We make electric actuators for machine builders and sell them through automation dealers. Their customers want to replace fluid cylinders in presses, clamps and valve drives, so we need a linear actuator with its servo motor built in.

1. Stroke 152.4 mm, at 500 mm/s or more.
2. Thrust 3.5 kN continuous and 9 kN for short peaks. The structure must bear 14,679 N (3,300 lbf) in push and pull.
3. Load-carrying parts must last 20 million full double strokes at 3.5 kN.
4. The rod must not turn, with no help from the machine. The machine guides the load, but expect 100 N of side load at the rod's tip.
5. It bolts to a 110 mm square pad with four M8 screws on 85 × 56 mm, and locates in a 73 mm through bore. The rod ends in a male M20 × 1.5 thread, at least 35 mm long.
6. Behind the pad, only connectors may stand outside the 110 mm square, on top and at most 50 mm high. Length with the rod in: 580 mm at most, thread included. Mass: 20 kg at most.
7. It runs from a 460 V three-phase servo drive in a cabinet. Our cable sets have M23 plugs, 8-pin power and 12-pin signal, and must be able to leave in different directions. Position must be known after a power cut.
8. IP65, 0 to 40 °C, no cooling air or water.
9. Greasing from outside. Dealers must be able to change the parts that wear around the rod with the actuator bolted in place.
10. 600 a year, at a works cost of €2,500 or less.

Our shop has CNC lathes and mills, cylindrical grinding, broaching, presses and an assembly room. Regular suppliers cover castings, forgings, extrusions, mouldings, sheet work, heat treatment, plating, windings and bearings.

## Design

## Thrust, speed and life from one screw

1. **Lead 10 mm.** At 73% screw efficiency, 3.5 kN needs 3,500 × 0.01 / (2π × 0.73) = 7.6 N·m. At 71%, 9 kN needs 20.2 N·m. A speed of 500 mm/s needs 3,000 rpm. A 5 mm lead would need 6,000 rpm, and a 20 mm lead 15.3 N·m. I take a 460 V stator of 8.5 N·m continuous, 25 N·m peak and 3,500 rpm, which gives 3.9 kN, 11.1 kN and 583 mm/s.

2. **A planetary roller screw.** 20 million double strokes are 20 × 2 × 15.24 = 610 million turns, so the screw needs a dynamic rating of 3.5 × 610^(1/3) = 29.7 kN. A ball screw of that rating is typically 32 mm, with a nut about 50 mm across. The 21 mm roller screw is rated at 50 kN with a 45 mm nut. It is bought, because 600 a year don't pay for thread-grinding plant.

## Fitting the motor into 110 × 110 × 580 mm

3. **The motor goes round the screw.** A hollow rotor turns the screw, and the nut travels inside the rotor. The same stator behind the screw would add its 76.2 mm stack and two 16 mm end turns: 513 + 108 = 621 mm, over the limit. A belt-driven motor alongside would leave the 110 mm square.

4. **The diameters nest outward.** The nut is 45 mm, its housing 52, the rotor bore 54, the magnets 71 and their glass band 71.6. The stator bore is 72.6, which leaves a 0.5 mm air gap. The stator is 100 mm outside, so the motor housing keeps 5 mm of wall at the flats. A 50 mm nut would take 2.5 mm from the stator's 13.7 mm radial depth.

## Carrying 14,679 N to the mounting face

5. **One bearing takes all thrust.** A double-row 3306 angular contact bearing sits behind the rotor, against a shoulder for push and a circlip for pull. With an axial factor of 1.24 its life is (42 / (1.24 × 3.5))³ = 906 million turns. A thin 6812 bearing carries the rotor's front and floats against a wave spring, so heat growth doesn't load it.

6. **A taper centres the screw and a collar carries it.** The keyed 1:10 taper is drawn into the rotor hub until the screw's 26 mm collar seats, so thrust can't drive the taper deeper. Tightened to 60 N·m, the locknut holds it with an estimated 21 kN, which may turn out 30% lower before a pull of 14.7 kN lifts the collar. At 40 N·m it would hold with only 14 kN. The locknut is rated at 50 kN, and the thrust washer under it is 8 mm thick. If the whole pull came on top of the clamp, 35.7 kN at a 7 mm lever would bend the washer with 6 × 35,700 × 7 / (2π × 8² × 8.6 × ln(19 / 8.6)) = 550 MPa. Quenched and tempered 42CrMo4 yields at about 750 MPa; a 5 mm washer would see 1,400 MPa.

7. **Long screws tie the body.** Four M8 × 300 screws join head, motor housing and bearing block. In push each one's share is 14,679 / 4 = 3,670 N, or 100 MPa on 36.6 mm².

## A rod that can't turn

8. **A hexagonal thrust tube, 38 mm across flats.** It slides in a hexagonal liner that takes the screw's reaction torque. A keyed round rod would leave a slot for the wiper to seal, and an outside guide rod would leave the square. At 8.5 N·m the mean pressure on six half-flats of 9.5 × 21.4 mm, at a 6.3 mm lever, is 1.1 MPa.

9. **Wiper and liner sit in a front cartridge.** It comes forward through the pad's 73 mm bore, and its rim is also the locating pilot. The grease nipple comes out first; the rod end's 37 mm collar then passes the 38.6 mm opening.

## Air, grease and leads in a sealed body

10. **The body breathes.** A full stroke displaces 1,250 mm² × 152.4 mm = 0.19 litre. A membrane vent is sunk in one side, and four 6 mm holes in the rotor lead air round the sealed front bearing.

11. **Grease goes in at the rod end.** It runs between the thrust tube and an inner grease tube, then through three 3 mm holes to the rollers. Two 1 mm holes meter some to the tube's flats.

12. **Leads are kept from the rotor.** Phase and earth leads lie outside a moulded guard. The thermal switch's two leads pass the main bearing through a 7 mm hole. No cable moves in use. Both M23 elbows swivel through 270°.

13. **The encoder is multi-turn absolute**, fixed to the screw's tail. Its body hangs on a thin flex mount, so 0.02 mm of run-out loads its bearings with only about 1 N.

## Making 600 a year for €2,500

The cost aim rules out casting dies for the body. It also favours aluminium that machines quickly. In steel the motor housing alone (about 1,050 cm³) would add 5.4 kg and take the mass past 20 kg.

- **Motor and encoder housings:** 6063 extrusion, sawn. The profiles bring outline, inside and screw ways, so only ends, seats and ports are cut.
- **Front head, bearing block, rear cover:** milled 6061. In head and block, spigot and bearing seat share one set-up. Butt faces stay free of anodising, to carry thrust and earth.
- **Cartridge, encoder adapter:** turned 6061, then milled.
- **Rotor tube:** turned C45, bored and turned all over for an even wall, with milled magnet seats.
- **Rotor hub, thrust washer, nut housing, locking cap, rod end:** turned 42CrMo4. Nut housing and rod end have thread reliefs. The hub is also broached and ground, the rod end zinc plated.
- **Thrust tube:** 42CrMo4, turned, milled, ground and plated with black hard chrome against wear and rust.
- **Grease tube:** sawn 6061 tube.
- **Liner:** milled phenolic laminate.
- **Wiper, lead guard:** moulded in TPU and PA6-GF30, each with a plain parting line.
- **Gaskets, bumpers:** die-cut nitrile sheet.
- **Flex mount:** laser-cut 301 spring strip, flat.

**Bought:** stator, magnets, roller screw, bearings, encoder, connectors, vent, thermal switch, seals and fasteners.

## Assembly

1. Join nut housing, grease tube and thrust tube. Slide in the roller screw, key its nut and fit the locking cap.
2. Bond and band the magnets, screw on the hub and balance the rotor.
3. Shrink the stator into its housing at 150 °C and pot it. Wire and test it before it meets the rotor.
4. Fit main bearing, shim and circlip to the block, then the rotor. Draw in the screw with washer and locknut, at 60 N·m.
5. Slide the motor over the rotor on a fixture, with a mandrel holding the rotor against the magnets' pull.
6. Fit front bearing, head and tie screws, then cartridge and rod end.
7. Fit adapter, flex mount and encoder, then encoder housing, plugs and cover.

**Service:** for the cartridge, remove the customer's rod coupling, the nipple and three screws, then pull on the M6 threads. Give the nut's grease with the rod short of its last 15 mm.

## Check against the brief

| Target | Verdict |
|---|---|
| 152.4 mm, 500 mm/s | Met: 152.4 mm, 583 mm/s |
| 3.5 kN continuous | Met by torque: 3.9 kN. Missed for heat if it strokes nonstop at 500 mm/s: the screw alone loses 3,500 × 0.5 × (1 / 0.73 − 1) = 647 W, and the body sheds about 0.2 m² × 10 × 42 K = 84 W in still air at 40 °C. The duty must be worked out and agreed with the buyer, then tested |
| 9 kN peak | Met: 11.1 kN |
| 14,679 N push | Met for screw and rod thread: (14.7 + 21) kN / 169 mm² = 211 MPa at the screw collar's seat and 60 MPa in the rod thread's relief, under the steel's 750 MPa. Not shown for the tie screws: at most 100 MPa comes on top of their preload, which must be set above 3,670 N each to keep the seams shut |
| 14,679 N pull | Met for strength: 50 kN locknut, at most 550 of 750 MPa in the thrust washer, and 14,679 N / 332 mm² = 44 MPa on the circlip's groove, where 6061-T6 yields at about 250 MPa. That the collar stays seated rests on the estimated 21 kN, which must be measured |
| 20 million double strokes | Met by rating for screw and bearings: 29.7 million, set by the main bearing. The rod thread's relief sees 3,500 / 246 = 14 MPa, under the 45 MPa or so that threads endure. To be tested for the liner, which carries the torque and wears |
| Rod doesn't turn | Met: the liner's flats stop it within about 0.5° each way when new |
| 100 N side load | Not shown: liner pressure and screw bending must be worked out, then tested |
| Pad, bore, rod thread | Met: M8 on 85 × 56 mm, 72.92 mm pilot, 41.5 mm of M20 × 1.5 |
| 580 mm long, connectors 50 mm high | Met: 513 mm, 40.4 mm; the rest is within 110 mm square |
| 20 kg | Met: about 16.7 kg |
| 460 V, M23, turnable exits, position kept | Met: 460 V stator, 8 and 12 pins, 270° of swivel, 4,096 turns counted for the stroke's 15.2 |
| IP65, 0 °C | To be tested |
| Outside greasing, wear parts changed in place | Met by nipple and front cartridge |
| 600 a year, €2,500 | Not costed; extrusions, milled blocks and the bought screw serve it. Quotes are needed before release |

Weak spots, all still open:
- **Side load.** The rod has one liner and the screw's tip is free. At full stroke, 0.16 mm of play over 24.5 mm lets the nut housing's rear move about 0.8 mm, inside its 1 mm gap to the rotor, but the liner's edges then carry the load. With the rod in, the liner alone would allow 1.8 mm, so there the screw must hold the housing off the rotor. If the sums fail, a longer liner or a second guide must go in.
- **No brake.** A load can drive the rod back when power is off. As a falling load can crush someone, this is a missed need: the screw must have a spring-applied brake before release, within the 67 mm of length and 3.3 kg still free. Its torque has to be worked out (9 kN can turn the screw with up to 9,000 × 0.01 / 2π = 14.3 N·m), and so do its seat on a longer screw tail, the longer encoder housing and its leads' way to free pins of the power connector. The model doesn't yet have this brake.
- **Bumpers** cushion only a slow touch, 0.5 mm beyond each end of the stroke. The drive must keep the rod off them; the buyer must still be asked whether it will.
- **The vent** is slow for fast full strokes. An estimated 0.1 bar then falls on the wiper, still to be tested; if it leaks, the vent must be larger.

design.py (build123d, millimetres) builds the pieces and their assembly, and ends with product, the parts list, where each made piece names the folder of its shop programs. Its other words: bodies: what moves as one, the first standing still; joins: how the copies of a body hold; joints: a tree, each at 0 in the pose drawn; holds_by: the pair that keeps a setting, or hand, or load; stops: copies that meet at the end of a range; couples: gears, screws, belts and cables; cables: drawn only; order: each copy with the way it comes from, and how far; show: about six seconds of the product at work; stands: false if it is held, hung or bolted down; mounted: what a wall, door or bench holds; in_place: wound, tied or threaded where it sits; carries: the load of its use; yearly: how many are made in a year; spec: the ratings, loads, sizes and flows of such a product; drives: what moves each axis; tools: tool points with their payload; unit: two parts of one bought reducer or screw. Part 1 of 3:

FILE: design.py
"""Integrated servo actuator, frame 44: a hollow-rotor servo motor turns a roller screw, whose nut pushes a hexagonal thrust tube."""

import math

from build123d import *


# The rod points to -y and the front face is y = 0; names that end in _Y are places along the axis.
# Each piece on the axis is drawn with its z running to the rear and its y up.

# ---------------------------------------------------------------- the axis
STROKE = 152.4
LEAD = 10
OVERRUN = 0.5  # from each end of the stroke to its bumper
LEAD_IN, SEAL_LEAD_IN = 0.5, 0.8  # chamfers of bores and shaft ends, and of bores that an O-ring enters
PILOT_PLAY, SPIGOT_PLAY = 0.04, 0.08  # off the diameter of the small pilots and of the large spigots
PRESS = 0.015  # on the diameter of the ground bearing journals, m5; each ring also stands against a shoulder
KEY_TIGHT, KEY_PLAY = 0.03, 0.05  # the slot that holds a key, and the one that slides over it

# ---------------------------------------------------------------- threads, by their diameter
PITCH = {3: 0.5, 4: 0.7, 6: 1, 8: 1.25}
CLEARANCE = {3: 3.4, 4: 4.5, 6: 6.6, 8: 9}
FINE_PITCH = 1.5  # the stud, and the short threads that join the rod's pieces: these see under 40 MPa at full thrust
RELIEF_W, RELIEF_UNDER, RELIEF_OVER = 3, 2.3, 0.4  # thread reliefs: width, under a male and over a female diameter

# ---------------------------------------------------------------- the five sections of the body
# They butt on faces that are masked in anodising; these carry the thrust and join them all to the motor housing's earth screw.
FRAME, CORNER_R, HEAD_CORNER_R = 110, 9, 7
FACE_EDGE, BLOCK_SEAM, COVER_SEAM = 0.6, 0.8, 0.4  # chamfers round the front face, and at the seams ahead of block and cover
AXIS_Z = FRAME / 2
HEAD_L, HOUSING_L, BLOCK_L, CAN_L, COVER_L = 38, 259, 53, 84.5, 15
HOUSING_Y = HEAD_L
BLOCK_Y = HOUSING_Y + HOUSING_L
CAN_Y = BLOCK_Y + BLOCK_L
COVER_Y = CAN_Y + CAN_L
BODY_L = COVER_Y + COVER_L
TIE_SQUARE = 91
TIE_SCREW_L, COVER_SCREW_L = 300, 110
LOCK_WASHER_D, LOCK_WASHER_T = 14.8, 2

# ---------------------------------------------------------------- front head and rod cartridge
POCKET, POCKET_DEEP, POCKET_R = 18.5, 11, 6.5
MOUNT_ACROSS, MOUNT_HIGH = 85, 56  # four M8 mounting threads
INSERT_D, INSERT_COLLAR_D = 10, 11  # steel inserts in M10 x 1.25, with a collar that lies flush
INSERT_L, INSERT_COLLAR_T, INSERT_TAP = 14, 1, 16
PILOT_D, PILOT_PROUD = 73, 2
CARTRIDGE_SEAT, HEAD_WEB, HEAD_BORE = 29, 15, 44
NUT_WAY_D, BUMPER_SEAT, HEAD_BOSS_D = 53, 1.5, 90  # the nut housing's way into the web, and the boss round the front bearing
SPIGOT_L, SPIGOT_GLAND_Z = 9, 3  # of head and block, in the motor housing; the O-ring's groove from the shoulder
CARTRIDGE_L = PILOT_PROUD + CARTRIDGE_SEAT
CARTRIDGE_PCD, CARTRIDGE_SINK_D, CARTRIDGE_SINK = 60, 8.2, 3.5
CARTRIDGE_SCREW_L, SEALING_RING_T = 40, 1  # a soft ring under each head closes the screw's hole
PULLER_D, PULLER_TAP = 6, 10  # the M4 screws pass freely through M6 threads, by which a puller draws the cartridge out
OPENING_AF, OPENING_R = 38.6, 3
CARTRIDGE_LIP, WIPER_AF, LINER_AF, LINER_R = 2.5, 46, 48, 5
CORD, GLAND_W, GLAND_DEEP = 2, 2.8, 1.5  # all O-rings and their grooves: squeezed by a quarter
CARTRIDGE_GLAND_Z = 9
WIPER_T, WIPER_SQUEEZE, WIPER_RIM_AF = 4.5, 0.5, 43.2  # only its rim is squeezed; it fills two thirds of its gland
WIPER_GRIP, WIPER_LAND, WIPER_LIP_T, WIPER_WEB, WIPER_HEEL_AF, WIPER_FREE = 0.7, 0.4, 0.8, 1, 39.2, 0.6  # lip and web stand free at both ends
LINER_Z = CARTRIDGE_LIP + WIPER_T - WIPER_SQUEEZE
LINER_L = CARTRIDGE_L - LINER_Z
LINER_PLAY, LINER_SEAT_PLAY, LINER_BORE_R = 0.15, 0.05, 2.6  # across the flats; the tube's plating takes 0.04 of the first
LINER_GROOVE_W, LINER_GROOVE_DEEP, LINER_GROOVE_R = 2.5, 1, 6  # leads grease round all six flats
DOWEL_D, CARTRIDGE_DOWEL_D, DOWEL_L, DOWEL_DEEP, DOWEL_IN = 3, 4, 10, 6.5, 5.5
DOWEL_TIGHT, DOWEL_SLIP = 0.02, 0.03  # the reamed holes on either side, under and over the pin
DOWEL_PAIR_SLIP = 0.1  # the encoder housing goes over two pins at once
DOWEL_TIGHT_D, DOWEL_SLIP_D = DOWEL_D - DOWEL_TIGHT, DOWEL_D + DOWEL_PAIR_SLIP

# ---------------------------------------------------------------- motor housing and motor
HOUSING_BORE, STATOR_SEAT_D, STATOR_SEAT_L, HEAD_SEAT_L = 98, 100, 126, 10
STATOR_Y = HOUSING_Y + HOUSING_L - STATOR_SEAT_L
STACKS, STACK_L = 3, 25.4
STATOR_L = STACKS * STACK_L
STATOR_BORE, STATOR_SHRINK = 72.6, 0.1  # dropped into the housing at 150 C; 0.03 of the grip is left at the body's limit of 82 C
SLOTS, SLOT_ROOT_D, SLOT_MOUTH_D, SLOT_WIDE, SLOT_NARROW, SLOT_OPEN, SKEW = 24, 90, 75, 6.4, 4.6, 1.8, 15
END_TURN_L, END_TURN_D, END_TURN_BORE, END_TURN_R = 16, 96, 74.5, 1
POLES, MAGNET_W, MAGNET_D, MAGNET_SEAT, MAGNET_PLAY = 8, 20, 71, 32, 0.1
BAND_T = 0.3
SWITCH_SIZE = (14, 7, 4)
WINDING_END_Y = STATOR_Y + STATOR_L + END_TURN_L
GUARD_BORE, GUARD_T, GUARD_DRAFT, GUARD_PLAY, GUARD_NOTCH = 75, 1.5, 1.5, 0.8, 7  # shuts the leads' room off from the rotor
GUARD_L = BLOCK_Y - SPIGOT_L - GUARD_PLAY - WINDING_END_Y
EARTH_AT, EARTH_Y, EARTH_TILT = (44, -31), 274, 45  # in a corner of the bore, leaning so that a straight key reaches it from the open end
EARTH_SEAT_D, EARTH_SEAT_SHIFT, EARTH_TAP, LUG_T, TOOTH_WASHER_T = 13, 2, 7.5, 1.6, 0.5
VENT_Y, VENT_BELOW, VENT_SINK_D, VENT_SINK, VENT_TAP = 70, 28, 15, 4.5, 17  # sunk in the left side, ahead of the stator
VENT_D, VENT_PITCH, VENT_L, VENT_HEAD_D, VENT_HEAD_T = 10, 1, 8, 14, 3

# ---------------------------------------------------------------- bearings and bearing block
FRONT_BEARING_BORE, FRONT_BEARING_D, FRONT_BEARING_W = 60, 78, 10  # 6812
FLOAT_PLAY = 0.02  # its outer ring slides in the head
WAVE_D, WAVE_BORE, WAVE_T, WAVE_HIGH = 77.5, 71.5, 0.6, 2.5
WAVE_Y = CARTRIDGE_SEAT + HEAD_WEB
HEAD_BACK = WAVE_Y + WAVE_HIGH + FRONT_BEARING_W + LEAD_IN
MAIN_BEARING_BORE, MAIN_BEARING_D, MAIN_BEARING_W = 30, 72, 30.2  # 3306
BLOCK_WALL, BLOCK_BORE = 8, 62
MAIN_BEARING_Y = BLOCK_Y + BLOCK_L - BLOCK_WALL - MAIN_BEARING_W
CIRCLIP_T, CIRCLIP_GROOVE_D, CIRCLIP_GROOVE_W = 2.5, 75, 2.65  # DIN 472, 72 x 2.5
SHIM_T = 0.3  # picked from 0.1 to 0.5 at assembly, to leave the bearing no end play
TIE_TAP, COVER_TAP, M4_TAP = 16, 18.5, 10
WIRE_WAY_D, WIRE_WAY_R, WIRE_WAY_ANGLE = 7, 43.5, 180  # straight behind the thermal switch; its plug and leads pass the bearing here

# ---------------------------------------------------------------- rotor
ROTOR_Y = WAVE_Y + WAVE_HIGH
ROTOR_BORE, ROTOR_D, ROTOR_RIB_D, ROTOR_FLANGE_L = 54, 63, 69, 15
BALANCE_LAND_Z, BALANCE_LAND_L = 16, 12  # this land and the flange are the two planes in which the rotor is balanced
AIR_HOLES, AIR_HOLE_D, AIR_HOLE_Z = 4, 6, 36  # the air that the rod displaces goes round the sealed front bearing
HUB_Y = 296
HUB_PILOT_D, HUB_PILOT_L, HUB_FLANGE_T, HUB_SHOULDER_D, HUB_BOSS_L = 55, 3, 5, 40, 1.5
HUB_SEAT_L = HUB_PILOT_L + 1
HUB_SHORT = 0.8  # the journal ends inside the bearing, so that the washer clamps its ring
HUB_L = MAIN_BEARING_Y + MAIN_BEARING_W - HUB_SHORT - HUB_Y
HUB_PCD, HUB_SCREWS, HUB_BORE = 62, 6, 17.5
ROTOR_L = HUB_Y + HUB_PILOT_L - ROTOR_Y
MAGNET_Z = STATOR_Y - ROTOR_Y
TAPER_D, TAPER_END_D, TAPER_L = 20, 17, 30  # 1 in 10; it centres the screw, and is ground to gauge for 0.05 of draw
SCREW_COLLAR_D, SCREW_COLLAR_L, SCREW_COLLAR_PLAY = 26, 3, 1  # the screw's collar then seats in the hub and takes the thrust
TAPER_Z = SCREW_COLLAR_L - HUB_BOSS_L
TAPER_Y = HUB_Y + TAPER_Z
TAPER_KEY_W, TAPER_KEY_L, TAPER_KEY_FLOOR, TAPER_KEY_Z, HUB_KEYWAY_TO = 4, 16, 7.2, 13, 11.4  # DIN 6885
WASHER_D, WASHER_BORE, WASHER_T = 38, 17.2, 8  # thick, as it bends between the locknut and the bearing's wider ring
WASHER_Y = MAIN_BEARING_Y + MAIN_BEARING_W
LOCKNUT_D, LOCKNUT_T = 28, 10  # M17 x 1; at 60 N m it draws with 21 kN, more than the greatest pull
BUMPER_D, BUMPER_BORE, BUMPER_T = 52, 44, 4

# ---------------------------------------------------------------- roller screw
SCREW_D, ROLLER_D, ROLLERS = 21, 7, 9  # pitch diameters
STARTS, THREAD_DEEP, MODULE = 5, 0.8, 0.35
NUT_PITCH_D = SCREW_D + 2 * ROLLER_D
NUT_D, NUT_L = 45, 64
RING_GEAR_D, RING_GEAR_L, CARRIER_SEAT_D, CARRIER_SEAT_L = 40, 9, 37, 4.5
CARRIER_BORE, CARRIER_T, CARRIER_Z, ROLLER_PIN_D, RETAINER_WIRE = 22.5, 2.8, 1.6, 3.5, 1
NUT_KEY_W, NUT_KEY_L, NUT_KEY_DEEP = 5, 20, 3  # DIN 6885
SCREW_Y, SCREW_THREAD_END_Y, TAIL_D, TAIL_END_Y = 56, 362, 10, 381

# ---------------------------------------------------------------- rod
TUBE_AF, TUBE_CORNER_D, TUBE_PROUD = 38, 42.6, 5
TUBE_Y = -PILOT_PROUD - TUBE_PROUD
TUBE_BORE, TUBE_THREAD_D, TUBE_THREAD_L = 28, 36, 17
NUT_HOUSING_D, NUT_WEB_Z, NUT_WEB, NUT_WEB_BORE = 52, 21, 6, 23
CAP_D, CAP_BORE, CAP_L, CAP_PCD, CAP_PIN_D, CAP_PIN_DEEP = 48, 27, 11, 37, 4, 5  # it passes over the screw's collar
NUT_Z = NUT_WEB_Z + NUT_WEB
NUT_HOUSING_L = NUT_Z + NUT_L + CAP_L
NUT_HOUSING_Y = HUB_Y - BUMPER_T - OVERRUN - NUT_HOUSING_L
NUT_Y = NUT_HOUSING_Y + NUT_Z
FRONT_BUMPER_Y = NUT_HOUSING_Y - STROKE - OVERRUN - BUMPER_T
HEX_L = NUT_HOUSING_Y - TUBE_Y
SET_SCREW_Z, SET_SCREW_L = 9, 6
GREASE_TUBE_D, GREASE_TUBE_BORE, GREASE_SEAT_L, GREASE_SEAT_PLAY = 25, 23, 3, 0.1
GREASE_HOLE_D, GREASE_PCD = 3, 30.5
BLEED_D, BLEED_Z = 1, CARTRIDGE_SEAT - LINER_L / 2 + STROKE - TUBE_Y  # two fine holes meter grease to the flats, and meet the liner's groove at full stroke
STUD_D, STUD_L = 20, 44.5  # M20 x 1.5
COLLAR_D, COLLAR_L, COLLAR_AF, ROD_END_TURN = 37, 12, 34, -27  # flats for an ISO 272 spanner
END_THREAD_D, END_THREAD_L, END_NECK_L, END_SPIGOT_L, END_SPIGOT_PLAY = 30, 18, 8, 10, 0.15
END_L = END_THREAD_L + END_NECK_L + END_SPIGOT_L
END_GLAND_Z = END_L - END_SPIGOT_L / 2 - GLAND_W / 2
GREASE_TUBE_L = NUT_HOUSING_Y + NUT_WEB_Z + GREASE_SEAT_L - (TUBE_Y + END_THREAD_L + END_NECK_L) - OVERRUN
NIPPLE_SEAT, NIPPLE_SEAT_D, NIPPLE_HEX = 17.5, 10, 3
M6_TAP, GREASE_WAY_D, GREASE_WAY_L = 8, 5, 45

# ---------------------------------------------------------------- feedback end
CAN_INSIDE, CAN_WEB_START, CAN_INSIDE_R = 96, 29, 6
REBATE_W, REBATE_DEEP, GASKET_W, GASKET_T, GASKET_PLAY = 4, 1.2, 3, 1.5, 0.1  # a gasket in each end, inside the screws and squeezed by a fifth
CAN_DOWEL = (37.5, 49.5)
CAN_SCREW_WAY = 7  # the cover screws' holes are left as extruded, ISO 273 coarse
COVER_RECESS, COVER_SINK_D, COVER_SINK, COVER_EDGE = 9, 11, 6.5, 2
ADAPTER_Y = BLOCK_Y + BLOCK_L
ADAPTER_D, ADAPTER_FLANGE_T, ADAPTER_BOSS_D, ADAPTER_L, ADAPTER_PILOT_L = 94, 6, 72, 22, 2.5
ADAPTER_BORE, ADAPTER_RECESS_D, ADAPTER_RECESS, ADAPTER_PCD, ADAPTER_NOTCH = 44, 54, 5, 84, 9
M3_TAP = 8.5
FLEX_T, FLEX_EYE_D, FLEX_BORE, FLEX_BAR_W, FLEX_LEG_W, FLEX_TAB_D, FLEX_ROOT_R = 0.3, 27, 17, 7, 1.5, 7, 0.8
FLEX_SPAN, FLEX_SHIFT, ENCODER_SPAN = 61, 8, 38
PAD_HIGH, PAD_CUT_W, PAD_ANGLE = 1.5, 12, 17.5  # the adapter's face is cut back between two pads, so that the flex mount stands free
ENCODER_Y = ADAPTER_Y + ADAPTER_L + FLEX_T
ENCODER_D, ENCODER_FOOT, ENCODER_BASE_L, ENCODER_BOARD_Z, ENCODER_L = 50, 1, 15, 21, 32
ENCODER_HUB_D, ENCODER_HUB_L = 14, 25
PLUG_SIZE, PLUG_AT, PLUG_DEEP = (11, 5.5, 9), (-12, 11), 5
SWITCH_PLUG_SIZE, SWITCH_SOCKET_SIZE, SWITCH_SOCKET_Y = (4.5, 3.2, 9), (7, 7, 11), 424  # on the wall, just inside the cover

# ---------------------------------------------------------------- M23 swivel connectors
CONNECTOR_X, POWER_Y, FEEDBACK_Y = 22.5, 271, 420
FLANGE, FLANGE_T, FLANGE_SCREWS, BASE_H, BASE_BELLY_D = 26, 4, 19.8, 9, 28.5
SEAL_T, SEAL_GAP = 0.5, 0.4  # the flange's own gasket, free and squeezed
CONNECTOR_TAP = 4.4  # blind and flat-bottomed, so that no screw passes the seal
BARREL_D, BARREL_Z, BARREL_L = 25.5, 26.5, 23
NOSE_D, NOSE_L = 23, 16  # M23 x 1, under the dust cap
DUST_CAP_D, DUST_CAP_L, DUST_CAP_R = 27, 27, 11.5
SWIVEL_D, CONNECTOR_TAIL_D, CONNECTOR_TAIL_L, CONNECTOR_HOLE = 18, 15, 4, 16
SWIVEL_RING_Z, SWIVEL_RING_WIRE = 6.5, 1
SWIVEL = 270

BOTTOM = (Align.CENTER, Align.CENTER, Align.MIN)
TOP = (Align.CENTER, Align.CENTER, Align.MAX)


# ================================================================ patterns and sketches
def polar(radius, angle):
    return radius * math.cos(math.radians(angle)), radius * math.sin(math.radians(angle))


def circle_of(pcd, count, start=0):
    return [polar(pcd / 2, start + 360 * k / count) for k in range(count)]


def corners_of(wide, high, x=0, y=0):
    return [(x + u * wide / 2, y + v * high / 2) for u, v in ((1, 1), (-1, 1), (-1, -1), (1, -1))]


TIE_HOLES = corners_of(TIE_SQUARE, TIE_SQUARE)
MOUNT_HOLES = corners_of(MOUNT_ACROSS, MOUNT_HIGH)
CARTRIDGE_HOLES = circle_of(CARTRIDGE_PCD, 3, 90)
CARTRIDGE_DOWEL = polar(CARTRIDGE_PCD / 2, 270)
HUB_HOLES = circle_of(HUB_PCD, HUB_SCREWS)
GREASE_HOLES = circle_of(GREASE_PCD, 3, 30)
CAP_HOLES = circle_of(CAP_PCD, 2)
ADAPTER_HOLES = circle_of(ADAPTER_PCD, 4, 45)
FLEX_HOLES = [(side * FLEX_SPAN / 2, -side * FLEX_SHIFT) for side in (1, -1)]
FLEX_CORNERS = [(side * FLEX_SPAN / 2, side * ENCODER_SPAN / 2) for side in (1, -1)]
PAD_R, PAD_AT = math.hypot(*FLEX_HOLES[0]), -math.degrees(math.atan2(FLEX_SHIFT, FLEX_SPAN / 2))
ENCODER_HOLES = circle_of(ENCODER_SPAN, 2, 90)
CAN_DOWELS = [CAN_DOWEL, (-CAN_DOWEL[0], -CAN_DOWEL[1])]
COVER_DOWELS = [(-y, x) for x, y in CAN_DOWELS]  # a quarter turn on, so that the housing can't go on back to front
WIRE_WAY = polar(WIRE_WAY_R, WIRE_WAY_ANGLE)
CAN_OCTAGON = [(u * a, v * b) for u, v in ((1, 1), (-1, 1), (-1, -1), (1, -1))
               for a, b in ((CAN_INSIDE / 2, CAN_WEB_START), (CAN_WEB_START, CAN_INSIDE / 2))[::u * v]]
POWER_AT = (CONNECTOR_X, POWER_Y - HOUSING_Y)  # x and z on the top of the motor housing
FEEDBACK_AT = (-CONNECTOR_X, FEEDBACK_Y - CAN_Y)  # the same on the encoder housing
EARTH_SEAT = Location((*EARTH_AT, EARTH_Y - HOUSING_Y), (0, -EARTH_TILT, 0))  # these two in the motor housing, with z out of the seat
VENT_SEAT = Location((FRAME / 2 - VENT_SINK, -VENT_BELOW, VENT_Y - HOUSING_Y), (0, 90, 0))


def half_section(*corners):
    """The sketch of a turned piece, from its corners: (diameter, z) or (diameter, z, chamfer)."""
    with BuildSketch(Plane.XZ) as sketch:
        Polygon(*[(d / 2, z) for d, z, *_ in corners], align=None)
        for d, z, *size in corners:
            if size:
                chamfer(sketch.vertices().sort_by_distance((d / 2, z, 0))[0], size[0])
    return sketch.sketch


def ring_section(bore, outside, length, z=0, edge=0):
    size = (edge,) if edge else ()
    return half_section((bore, z, *size), (outside, z, *size), (outside, z + length, *size), (bore, z + length, *size))


def hexagon(across_flats, radius, z=0):
    """A hexagon with round corners and a flat on top."""
    with BuildSketch(Plane.XY.offset(z)) as sketch:
        RegularPolygon(across_flats / 2, 6, major_radius=False)
        fillet(sketch.vertices(), radius)
    return sketch.sketch


def frame_outline(hole_d, corner_r=CORNER_R):
    """The body's square, with its four corner holes."""
    with BuildSketch() as sketch:
        RectangleRounded(FRAME, FRAME, corner_r)
        if hole_d:
            with Locations(*TIE_HOLES):
                Circle(hole_d / 2, mode=Mode.SUBTRACT)
    return sketch.sketch


def can_inside(z=0, wider=0):
    with BuildSketch(Plane.XY.offset(z)) as sketch:
        Polygon(*CAN_OCTAGON, align=None)
        fillet(sketch.vertices(), CAN_INSIDE_R)
        if wider:
            offset(amount=wider)
    return sketch.sketch


def drill_point(d):
    return d / 2 / math.tan(math.radians(59))


def drilled_depth(d, thread, pitch=None):
    """The full diameter of a tap drill goes two pitches past the thread."""
    return thread + 2 * (pitch or PITCH[d])


def blind_hole(d, depth):
    """What a drill takes out below z = 0."""
    with BuildPart(mode=Mode.PRIVATE) as hole:
        revolve(half_section((0, 0), (0, -depth - drill_point(d)), (d, -depth), (d, 0)), Axis.Z)
    return hole.part


def tapped_hole(d, thread, pitch=None, flat=False):
    """A blind thread below z = 0, with the tap drill's hole under it."""
    core, depth = round(d - (pitch or PITCH[d]), 2), drilled_depth(d, thread, pitch)
    with BuildPart(mode=Mode.PRIVATE) as hole:
        revolve(half_section((0, 0), (0, -depth - (0 if flat else drill_point(core))), (core, -depth), (core, -thread), (d, -thread), (d, 0)), Axis.Z)
    return hole.part


def on_front(points, z=0):
    return [Location((x, y, z), (180, 0, 0)) for x, y in points]


def on_rear(points, z):
    return [Location((x, y, z)) for x, y in points]


def on_top(points, y):
    return [Location((x, y, z), (-90, 0, 0)) for x, z in points]


# ================================================================ the body
SPIGOT_D = STATOR_SEAT_D - SPIGOT_PLAY
SPIGOT_GLAND_D = STATOR_SEAT_D - 2 * GLAND_DEEP
FRONT_SEAT_D = FRONT_BEARING_D + FLOAT_PLAY
CIRCLIP_Y = MAIN_BEARING_Y - SHIM_T - CIRCLIP_T


def make_front_head():
    spigot_end, bumper_rim = HEAD_L + SPIGOT_L, FRONT_BUMPER_Y + BUMPER_SEAT
    with BuildPart() as head:
        extrude(frame_outline(0, HEAD_CORNER_R), HEAD_L)
        revolve(half_section((0, HEAD_L), (SPIGOT_D, HEAD_L), (SPIGOT_D, spigot_end, LEAD_IN), (HEAD_BOSS_D, spigot_end),
                             (HEAD_BOSS_D, HEAD_BACK, LEAD_IN), (0, HEAD_BACK)), Axis.Z)
        revolve(ring_section(SPIGOT_GLAND_D, STATOR_SEAT_D, GLAND_W, HEAD_L + SPIGOT_GLAND_Z), Axis.Z, mode=Mode.SUBTRACT)
        with BuildSketch():  # corner pockets for the tie screws' heads
            with Locations(*corners_of(FRAME, FRAME)):
                RectangleRounded(2 * POCKET, 2 * POCKET, POCKET_R)
        extrude(amount=POCKET_DEEP, mode=Mode.SUBTRACT)
        chamfer(head.edges().group_by(Axis.Z)[0], FACE_EDGE)
        # cartridge seat, rod's way, bumper seat, nut housing's way and bearing seat
        revolve(half_section((0, 0), (PILOT_D + 2 * SEAL_LEAD_IN, 0), (PILOT_D, SEAL_LEAD_IN), (PILOT_D, CARTRIDGE_SEAT),
                             (HEAD_BORE, CARTRIDGE_SEAT), (HEAD_BORE, FRONT_BUMPER_Y), (BUMPER_D, FRONT_BUMPER_Y), (BUMPER_D, bumper_rim),
                             (NUT_WAY_D, bumper_rim), (NUT_WAY_D, WAVE_Y), (FRONT_SEAT_D, WAVE_Y), (FRONT_SEAT_D, HEAD_BACK - LEAD_IN),
                             (FRONT_SEAT_D + 2 * LEAD_IN, HEAD_BACK), (0, HEAD_BACK)), Axis.Z, mode=Mode.SUBTRACT)
        with Locations(*TIE_HOLES):
            Hole(CLEARANCE[8] / 2)
        with Locations(*on_front(MOUNT_HOLES)):
            add(tapped_hole(INSERT_D, INSERT_TAP, PITCH[8]), mode=Mode.SUBTRACT)
            Cylinder(INSERT_COLLAR_D / 2, INSERT_COLLAR_T, align=TOP, mode=Mode.SUBTRACT)
        with Locations(*CARTRIDGE_HOLES):  # M4 through the web
            Hole(4 / 2)
        with Locations(*on_front([CARTRIDGE_DOWEL], CARTRIDGE_SEAT)):
            add(blind_hole(CARTRIDGE_DOWEL_D - DOWEL_TIGHT, DOWEL_DEEP), mode=Mode.SUBTRACT)
    return head.part


def make_motor_housing():
    seat = HOUSING_L - STATOR_SEAT_L
    with BuildPart() as housing:
        extrude(frame_outline(CLEARANCE[8]), HOUSING_L)
        # the extruded bore, with a seat for the head's spigot and one for the stator and the block
        revolve(half_section((0, 0), (STATOR_SEAT_D + 2 * SEAL_LEAD_IN, 0), (STATOR_SEAT_D, SEAL_LEAD_IN), (STATOR_SEAT_D, HEAD_SEAT_L),
                             (HOUSING_BORE, HEAD_SEAT_L), (HOUSING_BORE, seat), (STATOR_SEAT_D, seat), (STATOR_SEAT_D, HOUSING_L - SEAL_LEAD_IN),
                             (STATOR_SEAT_D + 2 * SEAL_LEAD_IN, HOUSING_L), (0, HOUSING_L)), Axis.Z, mode=Mode.SUBTRACT)
        with Locations(*on_top([POWER_AT], FRAME / 2)):
            Hole(CONNECTOR_HOLE / 2, FRAME / 4)
        with Locations(*on_top(corners_of(FLANGE_SCREWS, FLANGE_SCREWS, *POWER_AT), FRAME / 2)):
            add(tapped_hole(3, CONNECTOR_TAP, flat=True), mode=Mode.SUBTRACT)
        with Locations(EARTH_SEAT):  # the earth screw's thread and its spot face, both bare metal
            add(tapped_hole(4, EARTH_TAP), mode=Mode.SUBTRACT)
            with Locations((0, EARTH_SEAT_SHIFT)):
                Cylinder(EARTH_SEAT_D / 2, FRAME / 4, align=BOTTOM, mode=Mode.SUBTRACT)
        with Locations(VENT_SEAT):  # the vent's port, M10 x 1 through the wall
            Cylinder(VENT_SINK_D / 2, VENT_SINK, align=BOTTOM, mode=Mode.SUBTRACT)
            Cylinder(VENT_D / 2, VENT_TAP, align=TOP, mode=Mode.SUBTRACT)
    return housing.part


def make_lead_guard():
    """Stands on the winding's rear end and holds every lead in the ring-shaped room outside it; its bore leads the magnets in"""
    wider, flange, rim = 2 * GUARD_L * math.tan(math.radians(GUARD_DRAFT)), GUARD_L - GUARD_T, STATOR_SEAT_D - GUARD_PLAY
    with BuildPart() as guard:
        revolve(half_section((GUARD_BORE, 0), (GUARD_BORE + 2 * GUARD_T, 0), (GUARD_BORE + 2 * GUARD_T + wider, flange), (rim, flange, LEAD_IN),
                             (rim, GUARD_L), (GUARD_BORE + wider, GUARD_L, LEAD_IN)), Axis.Z)
        fillet(guard.edges().filter_by(GeomType.CIRCLE).filter_by_position(Axis.Z, flange - 0.1, flange + 0.1).sort_by(SortBy.RADIUS)[0], GUARD_T / 2)
        with BuildSketch(Plane.XY.offset(flange)):  # notch for the thermal switch's leads
            with PolarLocations(WIRE_WAY_R + GUARD_NOTCH - 2.5, 1, WIRE_WAY_ANGLE):
                SlotOverall(2 * GUARD_NOTCH, GUARD_NOTCH)
        extrude(amount=GUARD_T, mode=Mode.SUBTRACT)
    return guard.part


def make_bearing_block():
    shoulder = BLOCK_L - BLOCK_WALL
    with BuildPart() as block:
        extrude(frame_outline(0), BLOCK_L)
        chamfer(block.edges().group_by(Axis.Z)[0], BLOCK_SEAM)
        revolve(half_section((0, -SPIGOT_L), (SPIGOT_D, -SPIGOT_L, LEAD_IN), (SPIGOT_D, 0), (0, 0)), Axis.Z)
        revolve(ring_section(SPIGOT_GLAND_D, STATOR_SEAT_D, GLAND_W, -SPIGOT_GLAND_Z - GLAND_W), Axis.Z, mode=Mode.SUBTRACT)
        # seat of the main bearing, groove of its circlip and pilot of the encoder adapter
        revolve(half_section((0, -SPIGOT_L), (MAIN_BEARING_D + 2 * LEAD_IN, -SPIGOT_L), (MAIN_BEARING_D, LEAD_IN - SPIGOT_L), (MAIN_BEARING_D, shoulder),
                             (BLOCK_BORE, shoulder), (BLOCK_BORE, BLOCK_L - LEAD_IN), (BLOCK_BORE + 2 * LEAD_IN, BLOCK_L), (0, BLOCK_L)), Axis.Z, mode=Mode.SUBTRACT)
        revolve(ring_section(BLOCK_BORE, CIRCLIP_GROOVE_D, CIRCLIP_GROOVE_W, CIRCLIP_Y - BLOCK_Y), Axis.Z, mode=Mode.SUBTRACT)
        with Locations(*on_front(TIE_HOLES)):
            add(tapped_hole(8, TIE_TAP), mode=Mode.SUBTRACT)
        with Locations(*on_rear(TIE_HOLES, BLOCK_L)):
            add(tapped_hole(6, COVER_TAP), mode=Mode.SUBTRACT)
        with Locations(*on_rear(ADAPTER_HOLES, BLOCK_L)):
            add(tapped_hole(4, M4_TAP), mode=Mode.SUBTRACT)
        with Locations(*on_rear(CAN_DOWELS, BLOCK_L)):
            add(blind_hole(DOWEL_TIGHT_D, DOWEL_DEEP), mode=Mode.SUBTRACT)
        with Locations(WIRE_WAY):
            Hole(WIRE_WAY_D / 2)
    return block.part


def make_encoder_housing():
    with BuildPart() as can:
        extrude(frame_outline(CAN_SCREW_WAY), CAN_L)
        extrude(can_inside(), CAN_L, mode=Mode.SUBTRACT)
        for z in (0, CAN_L - REBATE_DEEP):
            extrude(can_inside(z, REBATE_W), REBATE_DEEP, dir=(0, 0, 1), mode=Mode.SUBTRACT)
        with Locations(*on_front(CAN_DOWELS), *on_rear(COVER_DOWELS, CAN_L)):
            add(blind_hole(DOWEL_SLIP_D, DOWEL_DEEP), mode=Mode.SUBTRACT)
        with Locations(*on_top([FEEDBACK_AT], FRAME / 2)):
            Hole(CONNECTOR_HOLE / 2, FRAME / 4)
        with Locations(*on_top(corners_of(FLANGE_SCREWS, FLANGE_SCREWS, *FEEDBACK_AT), FRAME / 2)):
            add(tapped_hole(3, CONNECTOR_TAP, flat=True), mode=Mode.SUBTRACT)
    return can.part


def make_rear_cover():
    with BuildPart() as cover:
        extrude(frame_outline(0), COVER_L)
        chamfer(cover.edges().group_by(Axis.Z)[0], COVER_SEAM)
        fillet(cover.edges().group_by(Axis.Z)[-1], COVER_EDGE)
        extrude(can_inside(), COVER_RECESS, mode=Mode.SUBTRACT)
        with Locations(*on_rear(TIE_HOLES, COVER_L)):
            CounterBoreHole(CLEARANCE[6] / 2, COVER_SINK_D / 2, COVER_SINK)
        with Locations(*on_front(COVER_DOWELS)):
            add(blind_hole(DOWEL_TIGHT_D, DOWEL_DEEP), mode=Mode.SUBTRACT)
    return cover.part


def make_cover_gasket():
    with BuildPart() as gasket:
        extrude(can_inside(0, REBATE_W - GASKET_PLAY), GASKET_T)
        extrude(can_inside(0, REBATE_W - GASKET_PLAY - GASKET_W), GASKET_T, mode=Mode.SUBTRACT)
    return gasket.part


# ================================================================ the rod's cartridge
CARTRIDGE_D = PILOT_D - SPIGOT_PLAY
CARTRIDGE_GLAND_D = PILOT_D - 2 * GLAND_DEEP
PULLER_CORE = PULLER_D - PITCH[PULLER_D]
LINER_BORE_AF, LINER_EDGE = TUBE_AF + LINER_PLAY, 0.3
WIPER_LIP_AF = TUBE_AF - WIPER_GRIP


def make_cartridge():
    with BuildPart() as cartridge:
        revolve(half_section((0, 0), (CARTRIDGE_D, 0, LEAD_IN), (CARTRIDGE_D, CARTRIDGE_L, LEAD_IN), (0, CARTRIDGE_L)), Axis.Z)
        revolve(ring_section(CARTRIDGE_GLAND_D, PILOT_D, GLAND_W, CARTRIDGE_GLAND_Z), Axis.Z, mode=Mode.SUBTRACT)
        extrude(hexagon(OPENING_AF, OPENING_R), CARTRIDGE_L, mode=Mode.SUBTRACT)
        extrude(hexagon(WIPER_AF, LINER_R, CARTRIDGE_LIP), CARTRIDGE_L, mode=Mode.SUBTRACT)
        extrude(hexagon(LINER_AF, LINER_R, LINER_Z), CARTRIDGE_L, mode=Mode.SUBTRACT)
        with Locations(*on_front(CARTRIDGE_HOLES, CARTRIDGE_SINK)):
            Cylinder(CARTRIDGE_SINK_D / 2, CARTRIDGE_SINK, align=BOTTOM, mode=Mode.SUBTRACT)
            Hole(PULLER_D / 2, PULLER_TAP)
            Hole(PULLER_CORE / 2)
        with Locations(*on_rear([CARTRIDGE_DOWEL], CARTRIDGE_L)):
            add(blind_hole(CARTRIDGE_DOWEL_D + DOWEL_SLIP, DOWEL_DEEP), mode=Mode.SUBTRACT)
    return cartridge.part


def make_liner():
    """Guides the thrust tube and takes the screw's torque from its flats, in grease: 1.1 MPa at the rated torque."""
    with BuildPart() as liner:
        extrude(hexagon(LINER_AF - LINER_SEAT_PLAY, LINER_R), LINER_L)
        extrude(hexagon(LINER_BORE_AF, LINER_BORE_R), LINER_L, mode=Mode.SUBTRACT)
        chamfer(liner.edges().group_by(Axis.Z)[0] + liner.edges().group_by(Axis.Z)[-1], LINER_EDGE)
        extrude(hexagon(LINER_BORE_AF + 2 * LINER_GROOVE_DEEP, LINER_GROOVE_R, (LINER_L - LINER_GROOVE_W) / 2), LINER_GROOVE_W, mode=Mode.SUBTRACT)
    return liner.part


def wiper_line(across_flats, z):
    """A line round the wiper, parallel to the edge of its lip."""
    return hexagon(across_flats, OPENING_R + (across_flats - WIPER_LIP_AF) / 2, z)


def make_wiper():
    """A thin lip leans outward from a web; the groove round it lets it flex, and water or a draught from outside presses it onto the tube."""
    tip, heel = WIPER_FREE, WIPER_T - WIPER_FREE
    floor, back = heel - WIPER_WEB, WIPER_LIP_AF + 2 * WIPER_LIP_T
    with BuildPart(mode=Mode.PRIVATE) as lip:
        loft([wiper_line(back, tip), wiper_line(WIPER_HEEL_AF + 2 * WIPER_LIP_T, floor)], ruled=True)
    with BuildPart() as wiper:
        extrude(hexagon(WIPER_AF, LINER_R), WIPER_T)
        extrude(wiper_line(WIPER_RIM_AF, 0), floor, mode=Mode.SUBTRACT)
        extrude(wiper_line(WIPER_RIM_AF, heel), WIPER_FREE, mode=Mode.SUBTRACT)
        add(lip.part)
        extrude(wiper_line(WIPER_LIP_AF, 0), WIPER_T, mode=Mode.SUBTRACT)
        loft([wiper_line(WIPER_LIP_AF, tip + WIPER_LAND), wiper_line(WIPER_HEEL_AF, heel)], ruled=True, mode=Mode.SUBTRACT)
    return wiper.part


def make_bumper():
    with BuildPart() as bumper:
        Cylinder(BUMPER_D / 2, BUMPER_T, align=BOTTOM)
        Hole(BUMPER_BORE / 2)
    return bumper.part


# ================================================================ the rotor
JOURNAL_D = FRONT_BEARING_BORE + PRESS
HUB_JOURNAL_D = MAIN_BEARING_BORE + PRESS
HUB_SHOULDER_Z = MAIN_BEARING_Y - HUB_Y
HUB_RECESS_D = SCREW_COLLAR_D + SCREW_COLLAR_PLAY
HUB_TAPER_END = TAPER_Z + TAPER_L * (TAPER_D - HUB_BORE) / (TAPER_D - TAPER_END_D)
BALANCE_LAND_END = BALANCE_LAND_Z + BALANCE_LAND_L


def make_rotor_tube():
    """Bored and turned all over, so that its wall is even."""
    ribs_end, flange, seat = MAGNET_Z + STATOR_L, ROTOR_L - ROTOR_FLANGE_L, ROTOR_L - HUB_SEAT_L
    with BuildPart() as rotor:
        revolve(half_section((ROTOR_BORE, 0, LEAD_IN), (JOURNAL_D, 0, LEAD_IN), (JOURNAL_D, FRONT_BEARING_W), (ROTOR_D, FRONT_BEARING_W),
                             (ROTOR_D, BALANCE_LAND_Z), (ROTOR_RIB_D, BALANCE_LAND_Z, LEAD_IN), (ROTOR_RIB_D, BALANCE_LAND_END), (ROTOR_D, BALANCE_LAND_END),
                             (ROTOR_D, MAGNET_Z), (ROTOR_RIB_D, MAGNET_Z), (ROTOR_RIB_D, ribs_end), (ROTOR_D, ribs_end),
                             (ROTOR_D, flange), (ROTOR_RIB_D, flange), (ROTOR_RIB_D, ROTOR_L, LEAD_IN),
                             (HUB_PILOT_D, ROTOR_L, 0.3), (HUB_PILOT_D, seat), (ROTOR_BORE, seat)), Axis.Z)
        with BuildSketch(Plane.XY.offset(MAGNET_Z)):  # the magnets' seats, with ribs between
            with PolarLocations(MAGNET_SEAT, POLES):
                Rectangle(MAGNET_D / 2 - MAGNET_SEAT, MAGNET_W + MAGNET_PLAY, align=(Align.MIN, Align.CENTER))
        extrude(amount=STATOR_L, mode=Mode.SUBTRACT)
        with Locations(*on_rear(HUB_HOLES, ROTOR_L)):
            add(tapped_hole(4, M4_TAP), mode=Mode.SUBTRACT)
        with Locations((0, 0, AIR_HOLE_Z)):
            with PolarLocations(ROTOR_D / 2, AIR_HOLES):
                Cylinder(AIR_HOLE_D / 2, ROTOR_D / 2, rotation=(0, 90, 0), mode=Mode.SUBTRACT)
    return rotor.part


def make_rotor_hub():
    pilot_d, flange_end = HUB_PILOT_D - PILOT_PLAY, HUB_PILOT_L + HUB_FLANGE_T
    with BuildPart() as hub:
        revolve(half_section((HUB_RECESS_D, -HUB_BOSS_L, LEAD_IN), (BUMPER_BORE, -HUB_BOSS_L, LEAD_IN), (BUMPER_BORE, 0), (pilot_d, 0, LEAD_IN),
                             (pilot_d, HUB_PILOT_L), (ROTOR_RIB_D, HUB_PILOT_L), (ROTOR_RIB_D, flange_end), (HUB_SHOULDER_D, flange_end),
                             (HUB_SHOULDER_D, HUB_SHOULDER_Z), (HUB_JOURNAL_D, HUB_SHOULDER_Z), (HUB_JOURNAL_D, HUB_L, LEAD_IN),
                             (HUB_BORE, HUB_L), (HUB_BORE, HUB_TAPER_END), (TAPER_D, TAPER_Z, 0.3), (HUB_RECESS_D, TAPER_Z)), Axis.Z)
        with Locations(*HUB_HOLES):
            Hole(CLEARANCE[4] / 2)
        with BuildSketch(Plane.XY.offset(-HUB_BOSS_L)):  # keyway, DIN 6885
            Rectangle(HUB_KEYWAY_TO, TAPER_KEY_W + KEY_PLAY, align=(Align.MIN, Align.CENTER))
        extrude(amount=HUB_BOSS_L + HUB_L, mode=Mode.SUBTRACT)
    return hub.part


def make_thrust_washer():
    with BuildPart() as washer:
        revolve(ring_section(WASHER_BORE, WASHER_D, WASHER_T, edge=LEAD_IN), Axis.Z)
    return washer.part


# ================================================================ the rod
TUBE_L = HEX_L + TUBE_THREAD_L
TUBE_SOCKET_L = END_THREAD_L + 2
GREASE_SEAT_D = GREASE_TUBE_D + GREASE_SEAT_PLAY
NUT_SEAT_D = NUT_D + 0.02  # H7
KEY_WINDOW_L, KEY_WINDOW_W = NUT_KEY_L + 0.6, NUT_KEY_W + KEY_PLAY
CAP_RELIEF_Z = NUT_Z + NUT_L - RELIEF_W - 1
END_SPIGOT_D = GREASE_TUBE_BORE - END_SPIGOT_PLAY
END_GLAND_D = GREASE_TUBE_BORE - 2 * GLAND_DEEP
END_OUTLET_Z = END_THREAD_L + END_NECK_L / 2
THREAD_LEAD_IN, RELIEF_R = 1.2, 1


def make_thrust_tube():
    neck, relief = TUBE_THREAD_D - RELIEF_UNDER, END_THREAD_D + RELIEF_OVER
    with BuildPart() as tube:
        revolve(half_section((END_THREAD_D, 0, LEAD_IN), (TUBE_CORNER_D, 0, THREAD_LEAD_IN), (TUBE_CORNER_D, HEX_L), (neck, HEX_L), (neck, HEX_L + RELIEF_W),
                             (TUBE_THREAD_D, HEX_L + RELIEF_W), (TUBE_THREAD_D, TUBE_L, THREAD_LEAD_IN), (TUBE_BORE, TUBE_L),
                             (TUBE_BORE, TUBE_SOCKET_L + RELIEF_W), (relief, TUBE_SOCKET_L + RELIEF_W), (relief, TUBE_SOCKET_L), (END_THREAD_D, TUBE_SOCKET_L)), Axis.Z)
        fillet(tube.edges().filter_by(GeomType.CIRCLE).filter_by(lambda edge: abs(2 * edge.radius - neck) < 0.01), RELIEF_R)
        with BuildSketch():
            RegularPolygon(TUBE_AF / 2, 6, major_radius=False)
        extrude(amount=TUBE_L, mode=Mode.INTERSECT)
        with Locations(*on_top([(0, BLEED_Z)], TUBE_AF / 2)):  # through the top and bottom flats
            Hole(BLEED_D / 2, TUBE_AF)
    return tube.part


def make_nut_housing():
    front_relief, rear_relief = TUBE_THREAD_D + RELIEF_OVER, CAP_D + RELIEF_OVER
    with BuildPart() as housing:
        revolve(half_section((TUBE_THREAD_D, 0, LEAD_IN), (NUT_HOUSING_D, 0, LEAD_IN), (NUT_HOUSING_D, NUT_HOUSING_L, LEAD_IN), (CAP_D, NUT_HOUSING_L, 0.3),
                             (CAP_D, CAP_RELIEF_Z + RELIEF_W), (rear_relief, CAP_RELIEF_Z + RELIEF_W), (rear_relief, CAP_RELIEF_Z), (NUT_SEAT_D, CAP_RELIEF_Z),
                             (NUT_SEAT_D, NUT_Z), (NUT_WEB_BORE, NUT_Z), (NUT_WEB_BORE, NUT_WEB_Z + GREASE_SEAT_L), (GREASE_SEAT_D, NUT_WEB_Z + GREASE_SEAT_L),
                             (GREASE_SEAT_D, NUT_WEB_Z, 0.3), (front_relief, NUT_WEB_Z), (front_relief, NUT_WEB_Z - RELIEF_W), (TUBE_THREAD_D, NUT_WEB_Z - RELIEF_W)), Axis.Z)
        with Locations(*on_rear(GREASE_HOLES, NUT_Z)):
            Cylinder(GREASE_HOLE_D / 2, NUT_WEB, align=TOP, mode=Mode.SUBTRACT)
        with BuildSketch(Plane.XZ):  # window for the nut's key
            with Locations((0, NUT_Z + NUT_L / 2)):
                SlotOverall(KEY_WINDOW_L, KEY_WINDOW_W, rotation=90)
        extrude(amount=-NUT_HOUSING_D, mode=Mode.SUBTRACT)
        with Locations(*on_top([(0, SET_SCREW_Z)], NUT_HOUSING_D / 2)):  # M4
            Hole(4 / 2, NUT_HOUSING_D / 2)
    return housing.part


def make_locking_cap():
    with BuildPart() as cap:
        revolve(half_section((CAP_BORE, 0, LEAD_IN), (CAP_D, 0, THREAD_LEAD_IN), (CAP_D, CAP_L, THREAD_LEAD_IN), (CAP_BORE, CAP_L, LEAD_IN)), Axis.Z)
        with Locations(*on_rear(CAP_HOLES, CAP_L)):  # for a pin spanner
            add(blind_hole(CAP_PIN_D, CAP_PIN_DEEP), mode=Mode.SUBTRACT)
    return cap.part


def make_grease_tube():
    with BuildPart() as tube:
        revolve(half_section((GREASE_TUBE_BORE, 0, LEAD_IN), (GREASE_TUBE_D, 0), (GREASE_TUBE_D, GREASE_TUBE_L), (GREASE_TUBE_BORE, GREASE_TUBE_L)), Axis.Z)
    return tube.part


def make_rod_end():
    tip, stud_neck, neck, spigot = -COLLAR_L - STUD_L, STUD_D - RELIEF_UNDER, END_THREAD_D - RELIEF_UNDER, END_THREAD_L + END_NECK_L
    with BuildPart() as end:
        revolve(half_section((0, tip), (STUD_D, tip, THREAD_LEAD_IN), (STUD_D, -COLLAR_L - RELIEF_W), (stud_neck, -COLLAR_L - RELIEF_W), (stud_neck, -COLLAR_L),
                             (COLLAR_D, -COLLAR_L, LEAD_IN), (COLLAR_D, 0), (neck, 0), (neck, RELIEF_W), (END_THREAD_D, RELIEF_W), (END_THREAD_D, END_THREAD_L, THREAD_LEAD_IN),
                             (GREASE_TUBE_D, END_THREAD_L), (GREASE_TUBE_D, spigot), (END_SPIGOT_D, spigot), (END_SPIGOT_D, END_L, 1), (0, END_L)), Axis.Z)
        revolve(ring_section(END_GLAND_D, GREASE_TUBE_D, GLAND_W, END_GLAND_Z), Axis.Z, mode=Mode.SUBTRACT)
        Box(COLLAR_AF, 2 * COLLAR_D, -2 * tip, mode=Mode.INTERSECT)  # spanner flats
        # the grease way: in at the nipple, along the axis to a plug, and out at the neck
        with Locations(*on_top([(0, -COLLAR_L / 2)], NIPPLE_SEAT)):
            Cylinder(NIPPLE_SEAT_D / 2, COLLAR_D, align=BOTTOM, mode=Mode.SUBTRACT)
            Cylinder(6 / 2, M6_TAP, align=TOP, mode=Mode.SUBTRACT)
            add(blind_hole(GREASE_WAY_D, NIPPLE_SEAT - 1), mode=Mode.SUBTRACT)
        with Locations((0, 0, END_L)):
            Cylinder(6 / 2, M6_TAP, align=TOP, mode=Mode.SUBTRACT)
            add(blind_hole(GREASE_WAY_D, GREASE_WAY_L), mode=Mode.SUBTRACT)
        with Locations(*on_top([(0, END_OUTLET_Z)], 0)):
            Cylinder(GREASE_HOLE_D / 2, GREASE_TUBE_D, align=BOTTOM, mode=Mode.SUBTRACT)
    return end.part


# ================================================================ the encoder's mounting
ADAPTER_PILOT_D = BLOCK_BORE - PILOT_PLAY


def make_encoder_adapter():
    with BuildPart() as adapter:
        revolve(half_section((ADAPTER_BORE, -ADAPTER_PILOT_L, LEAD_IN), (ADAPTER_PILOT_D, -ADAPTER_PILOT_L, LEAD_IN), (ADAPTER_PILOT_D, 0), (ADAPTER_D, 0, LEAD_IN),
                             (ADAPTER_D, ADAPTER_FLANGE_T, LEAD_IN), (ADAPTER_BOSS_D, ADAPTER_FLANGE_T), (ADAPTER_BOSS_D, ADAPTER_L, LEAD_IN),
                             (ADAPTER_RECESS_D, ADAPTER_L, LEAD_IN), (ADAPTER_RECESS_D, ADAPTER_L - ADAPTER_RECESS), (ADAPTER_BORE, ADAPTER_L - ADAPTER_RECESS)), Axis.Z)
        with Locations(*ADAPTER_HOLES):
            Hole(CLEARANCE[4] / 2)
        with Locations(*on_rear(FLEX_HOLES, ADAPTER_L)):
            add(tapped_hole(3, M3_TAP), mode=Mode.SUBTRACT)
        with BuildSketch(Plane.XY.offset(ADAPTER_L)):
            for pad in (PAD_AT, PAD_AT + 180):
                with BuildLine(mode=Mode.PRIVATE) as cut:
                    CenterArc((0, 0), PAD_R, pad + PAD_ANGLE, 180 - 2 * PAD_ANGLE)
                SlotArc(cut.edge(), PAD_CUT_W)
        extrude(amount=PAD_HIGH, dir=(0, 0, -1), mode=Mode.SUBTRACT)
        with BuildSketch():  # notch for the thermal switch's leads
            with PolarLocations(WIRE_WAY_R + ADAPTER_NOTCH / 2, 1, WIRE_WAY_ANGLE):
                SlotOverall(2 * ADAPTER_NOTCH, ADAPTER_NOTCH)
        extrude(amount=ADAPTER_FLANGE_T, mode=Mode.SUBTRACT)
    return adapter.part

def make_flex_mount():
    """Under 60 N/mm across the axis, 1200 N m/rad about it: from the ends of a floating bar, two thin legs run along x to the encoder and two along y to the adapter."""
    with BuildPart() as mount:
        with BuildSketch() as blank:
            SlotCenterPoint((0, 0), FLEX_CORNERS[0], FLEX_BAR_W)
            Circle(FLEX_EYE_D / 2)
            for corner, tab in zip(2 * FLEX_CORNERS, FLEX_HOLES + ENCODER_HOLES):
                SlotCenterPoint((Vector(corner) + Vector(tab)) / 2, tab, FLEX_LEG_W)
                with Locations(tab):
                    Circle(FLEX_TAB_D / 2)
            roots = blank.edges().filter_by(GeomType.LINE).vertices().filter_by(lambda v: min(math.dist((v.X, v.Y), c) for c in FLEX_CORNERS) > FLEX_BAR_W / 2 + 0.01)
            fillet(roots, FLEX_ROOT_R)
            Circle(FLEX_BORE / 2, mode=Mode.SUBTRACT)
            with Locations(*FLEX_HOLES, *ENCODER_HOLES):
                Circle(CLEARANCE[3] / 2, mode=Mode.SUBTRACT)
        extrude(amount=FLEX_T)
    return mount.part


# ================================================================ bought: the motor's stator and magnets
def slot_section(z, play=0.0, mouth=True):
    """One stator slot at z; it winds on by one slot pitch along the stack."""
    root, neck = SLOT_ROOT_D / 2 - play, SLOT_MOUTH_D / 2 + play
    side = [(neck, SLOT_NARROW / 2 - play), (root, SLOT_WIDE / 2 - play)]
    if mouth:
        side = [(STATOR_BORE / 2 - 1, SLOT_OPEN / 2), (neck, SLOT_OPEN / 2)] + side
    with BuildSketch(Plane.XY.offset(z)) as sketch:
        with PolarLocations(0, 1, SKEW * z / STATOR_L):
            Polygon(*[(x, -y) for x, y in side], *side[::-1], align=None)
    return sketch.sketch


def make_stator_stack():
    with BuildPart(mode=Mode.PRIVATE) as slot:
        loft([slot_section(0), slot_section(STATOR_L)], ruled=True)
    with BuildPart() as stack:
        revolve(ring_section(STATOR_BORE, STATOR_SEAT_D + STATOR_SHRINK, STATOR_L, edge=0.3), Axis.Z)
        with PolarLocations(0, SLOTS):
            add(slot.part, mode=Mode.SUBTRACT)
    return stack.part


def make_stator_winding():
    with BuildPart(mode=Mode.PRIVATE) as coil_side:
        loft([slot_section(0, 0.2, False), slot_section(STATOR_L, 0.2, False)], ruled=True)
    with BuildPart() as winding:
        for z in (-END_TURN_L, STATOR_L):
            revolve(ring_section(END_TURN_BORE, END_TURN_D, END_TURN_L, z), Axis.Z)
        ends = winding.edges().filter_by(GeomType.CIRCLE).group_by(Axis.Z)
        fillet(ends[0] + ends[-1], END_TURN_R)
        with PolarLocations(0, SLOTS):
            add(coil_side.part)
    return winding.part


def make_magnet():
    with BuildPart() as magnet:
        with BuildSketch():
            with Locations((MAGNET_SEAT, 0)):
                Rectangle(MAGNET_D, MAGNET_W, align=(Align.MIN, Align.CENTER))
            Circle(MAGNET_D / 2, mode=Mode.INTERSECT)
        extrude(amount=STACK_L)
    return magnet.part


def make_magnet_band():
    with BuildPart() as band:
        revolve(ring_section(MAGNET_D, MAGNET_D + 2 * BAND_T, STATOR_L), Axis.Z)
    return band.part


def make_thermal_switch():
    with BuildPart() as switch:
        Box(*SWITCH_SIZE, align=BOTTOM)
        fillet(switch.edges().filter_by(Axis.X).group_by(Axis.Z)[-1], 1.5)
    return switch.part


# ================================================================ bought: the roller screw
ROLLING_PLAY = 0.04
ROLLER_PLACES = circle_of(SCREW_D + ROLLER_D, ROLLERS)


def thread_corners(d, z0, z1, inside=False):
    """The V thread of about 103 degrees from root to root, as corners of a half section."""
    root, half_pitch = d + (2 if inside else -2) * THREAD_DEEP, LEAD / STARTS / 2
    return [(d if k % 2 else root, z0 + k * half_pitch) for k in range(round((z1 - z0) / half_pitch) + 1)]


def timing_teeth(d, z, inside=False):
    """20 teeth on a roller and 100 in a ring gear."""
    count, root = round(d / MODULE), d + (2.5 if inside else -2.5) * MODULE
    with BuildSketch(Plane.XY.offset(z)) as sketch:
        Polygon(*[polar(dia / 2, (k + share) * 360 / count) for k in range(count) for dia, share in ((d, 0), (d, 0.35), (root, 0.55), (root, 0.8))], align=None)
    return sketch.sketch


def make_screw_shaft():
    taper, thread_end, tail_end = TAPER_Y - SCREW_Y, SCREW_THREAD_END_Y - SCREW_Y, TAIL_END_Y - SCREW_Y
    neck, collar = SCREW_D - 2 * THREAD_DEEP, taper - SCREW_COLLAR_L
    with BuildPart() as shaft:
        revolve(half_section((0, 0), (neck - 2, 0), *thread_corners(SCREW_D, 1, collar - RELIEF_W - LEAD_IN), (neck, collar),
                             (SCREW_COLLAR_D, collar, 0.3), (SCREW_COLLAR_D, taper, 0.3), (TAPER_D, taper), (TAPER_END_D, taper + TAPER_L),
                             (TAPER_END_D, thread_end, 0.8), (TAIL_D, thread_end), (TAIL_D, tail_end, LEAD_IN), (0, tail_end)), Axis.Z)
        with BuildSketch(Plane.YZ.offset(TAPER_KEY_FLOOR)):
            with Locations((0, taper + TAPER_KEY_Z)):
                SlotOverall(TAPER_KEY_L, TAPER_KEY_W, rotation=90)
        extrude(amount=TAPER_KEY_W, mode=Mode.SUBTRACT)
        with Locations((0, 0, tail_end)):
            add(tapped_hole(4, M4_TAP + 1), mode=Mode.SUBTRACT)
    return shaft.part


def make_roller_nut():
    with BuildPart() as nut:
        revolve(half_section((RING_GEAR_D, 0), (NUT_D, 0, LEAD_IN), (NUT_D, NUT_L, LEAD_IN), (RING_GEAR_D, NUT_L), (RING_GEAR_D, NUT_L - RING_GEAR_L),
                             *thread_corners(NUT_PITCH_D, RING_GEAR_L, NUT_L - RING_GEAR_L, inside=True)[::-1], (RING_GEAR_D, RING_GEAR_L)), Axis.Z)
        with BuildSketch(Plane.XZ.offset(NUT_KEY_DEEP - NUT_D / 2)):
            with Locations((0, NUT_L / 2)):
                SlotOverall(NUT_KEY_L, NUT_KEY_W - KEY_TIGHT, rotation=90)
        extrude(amount=-NUT_KEY_W, mode=Mode.SUBTRACT)
        with Locations(*on_top([(0, NUT_L / 2)], 0)):  # grease hole, opposite the key
            Cylinder(GREASE_HOLE_D / 2, NUT_D, align=TOP, mode=Mode.SUBTRACT)
    return nut.part
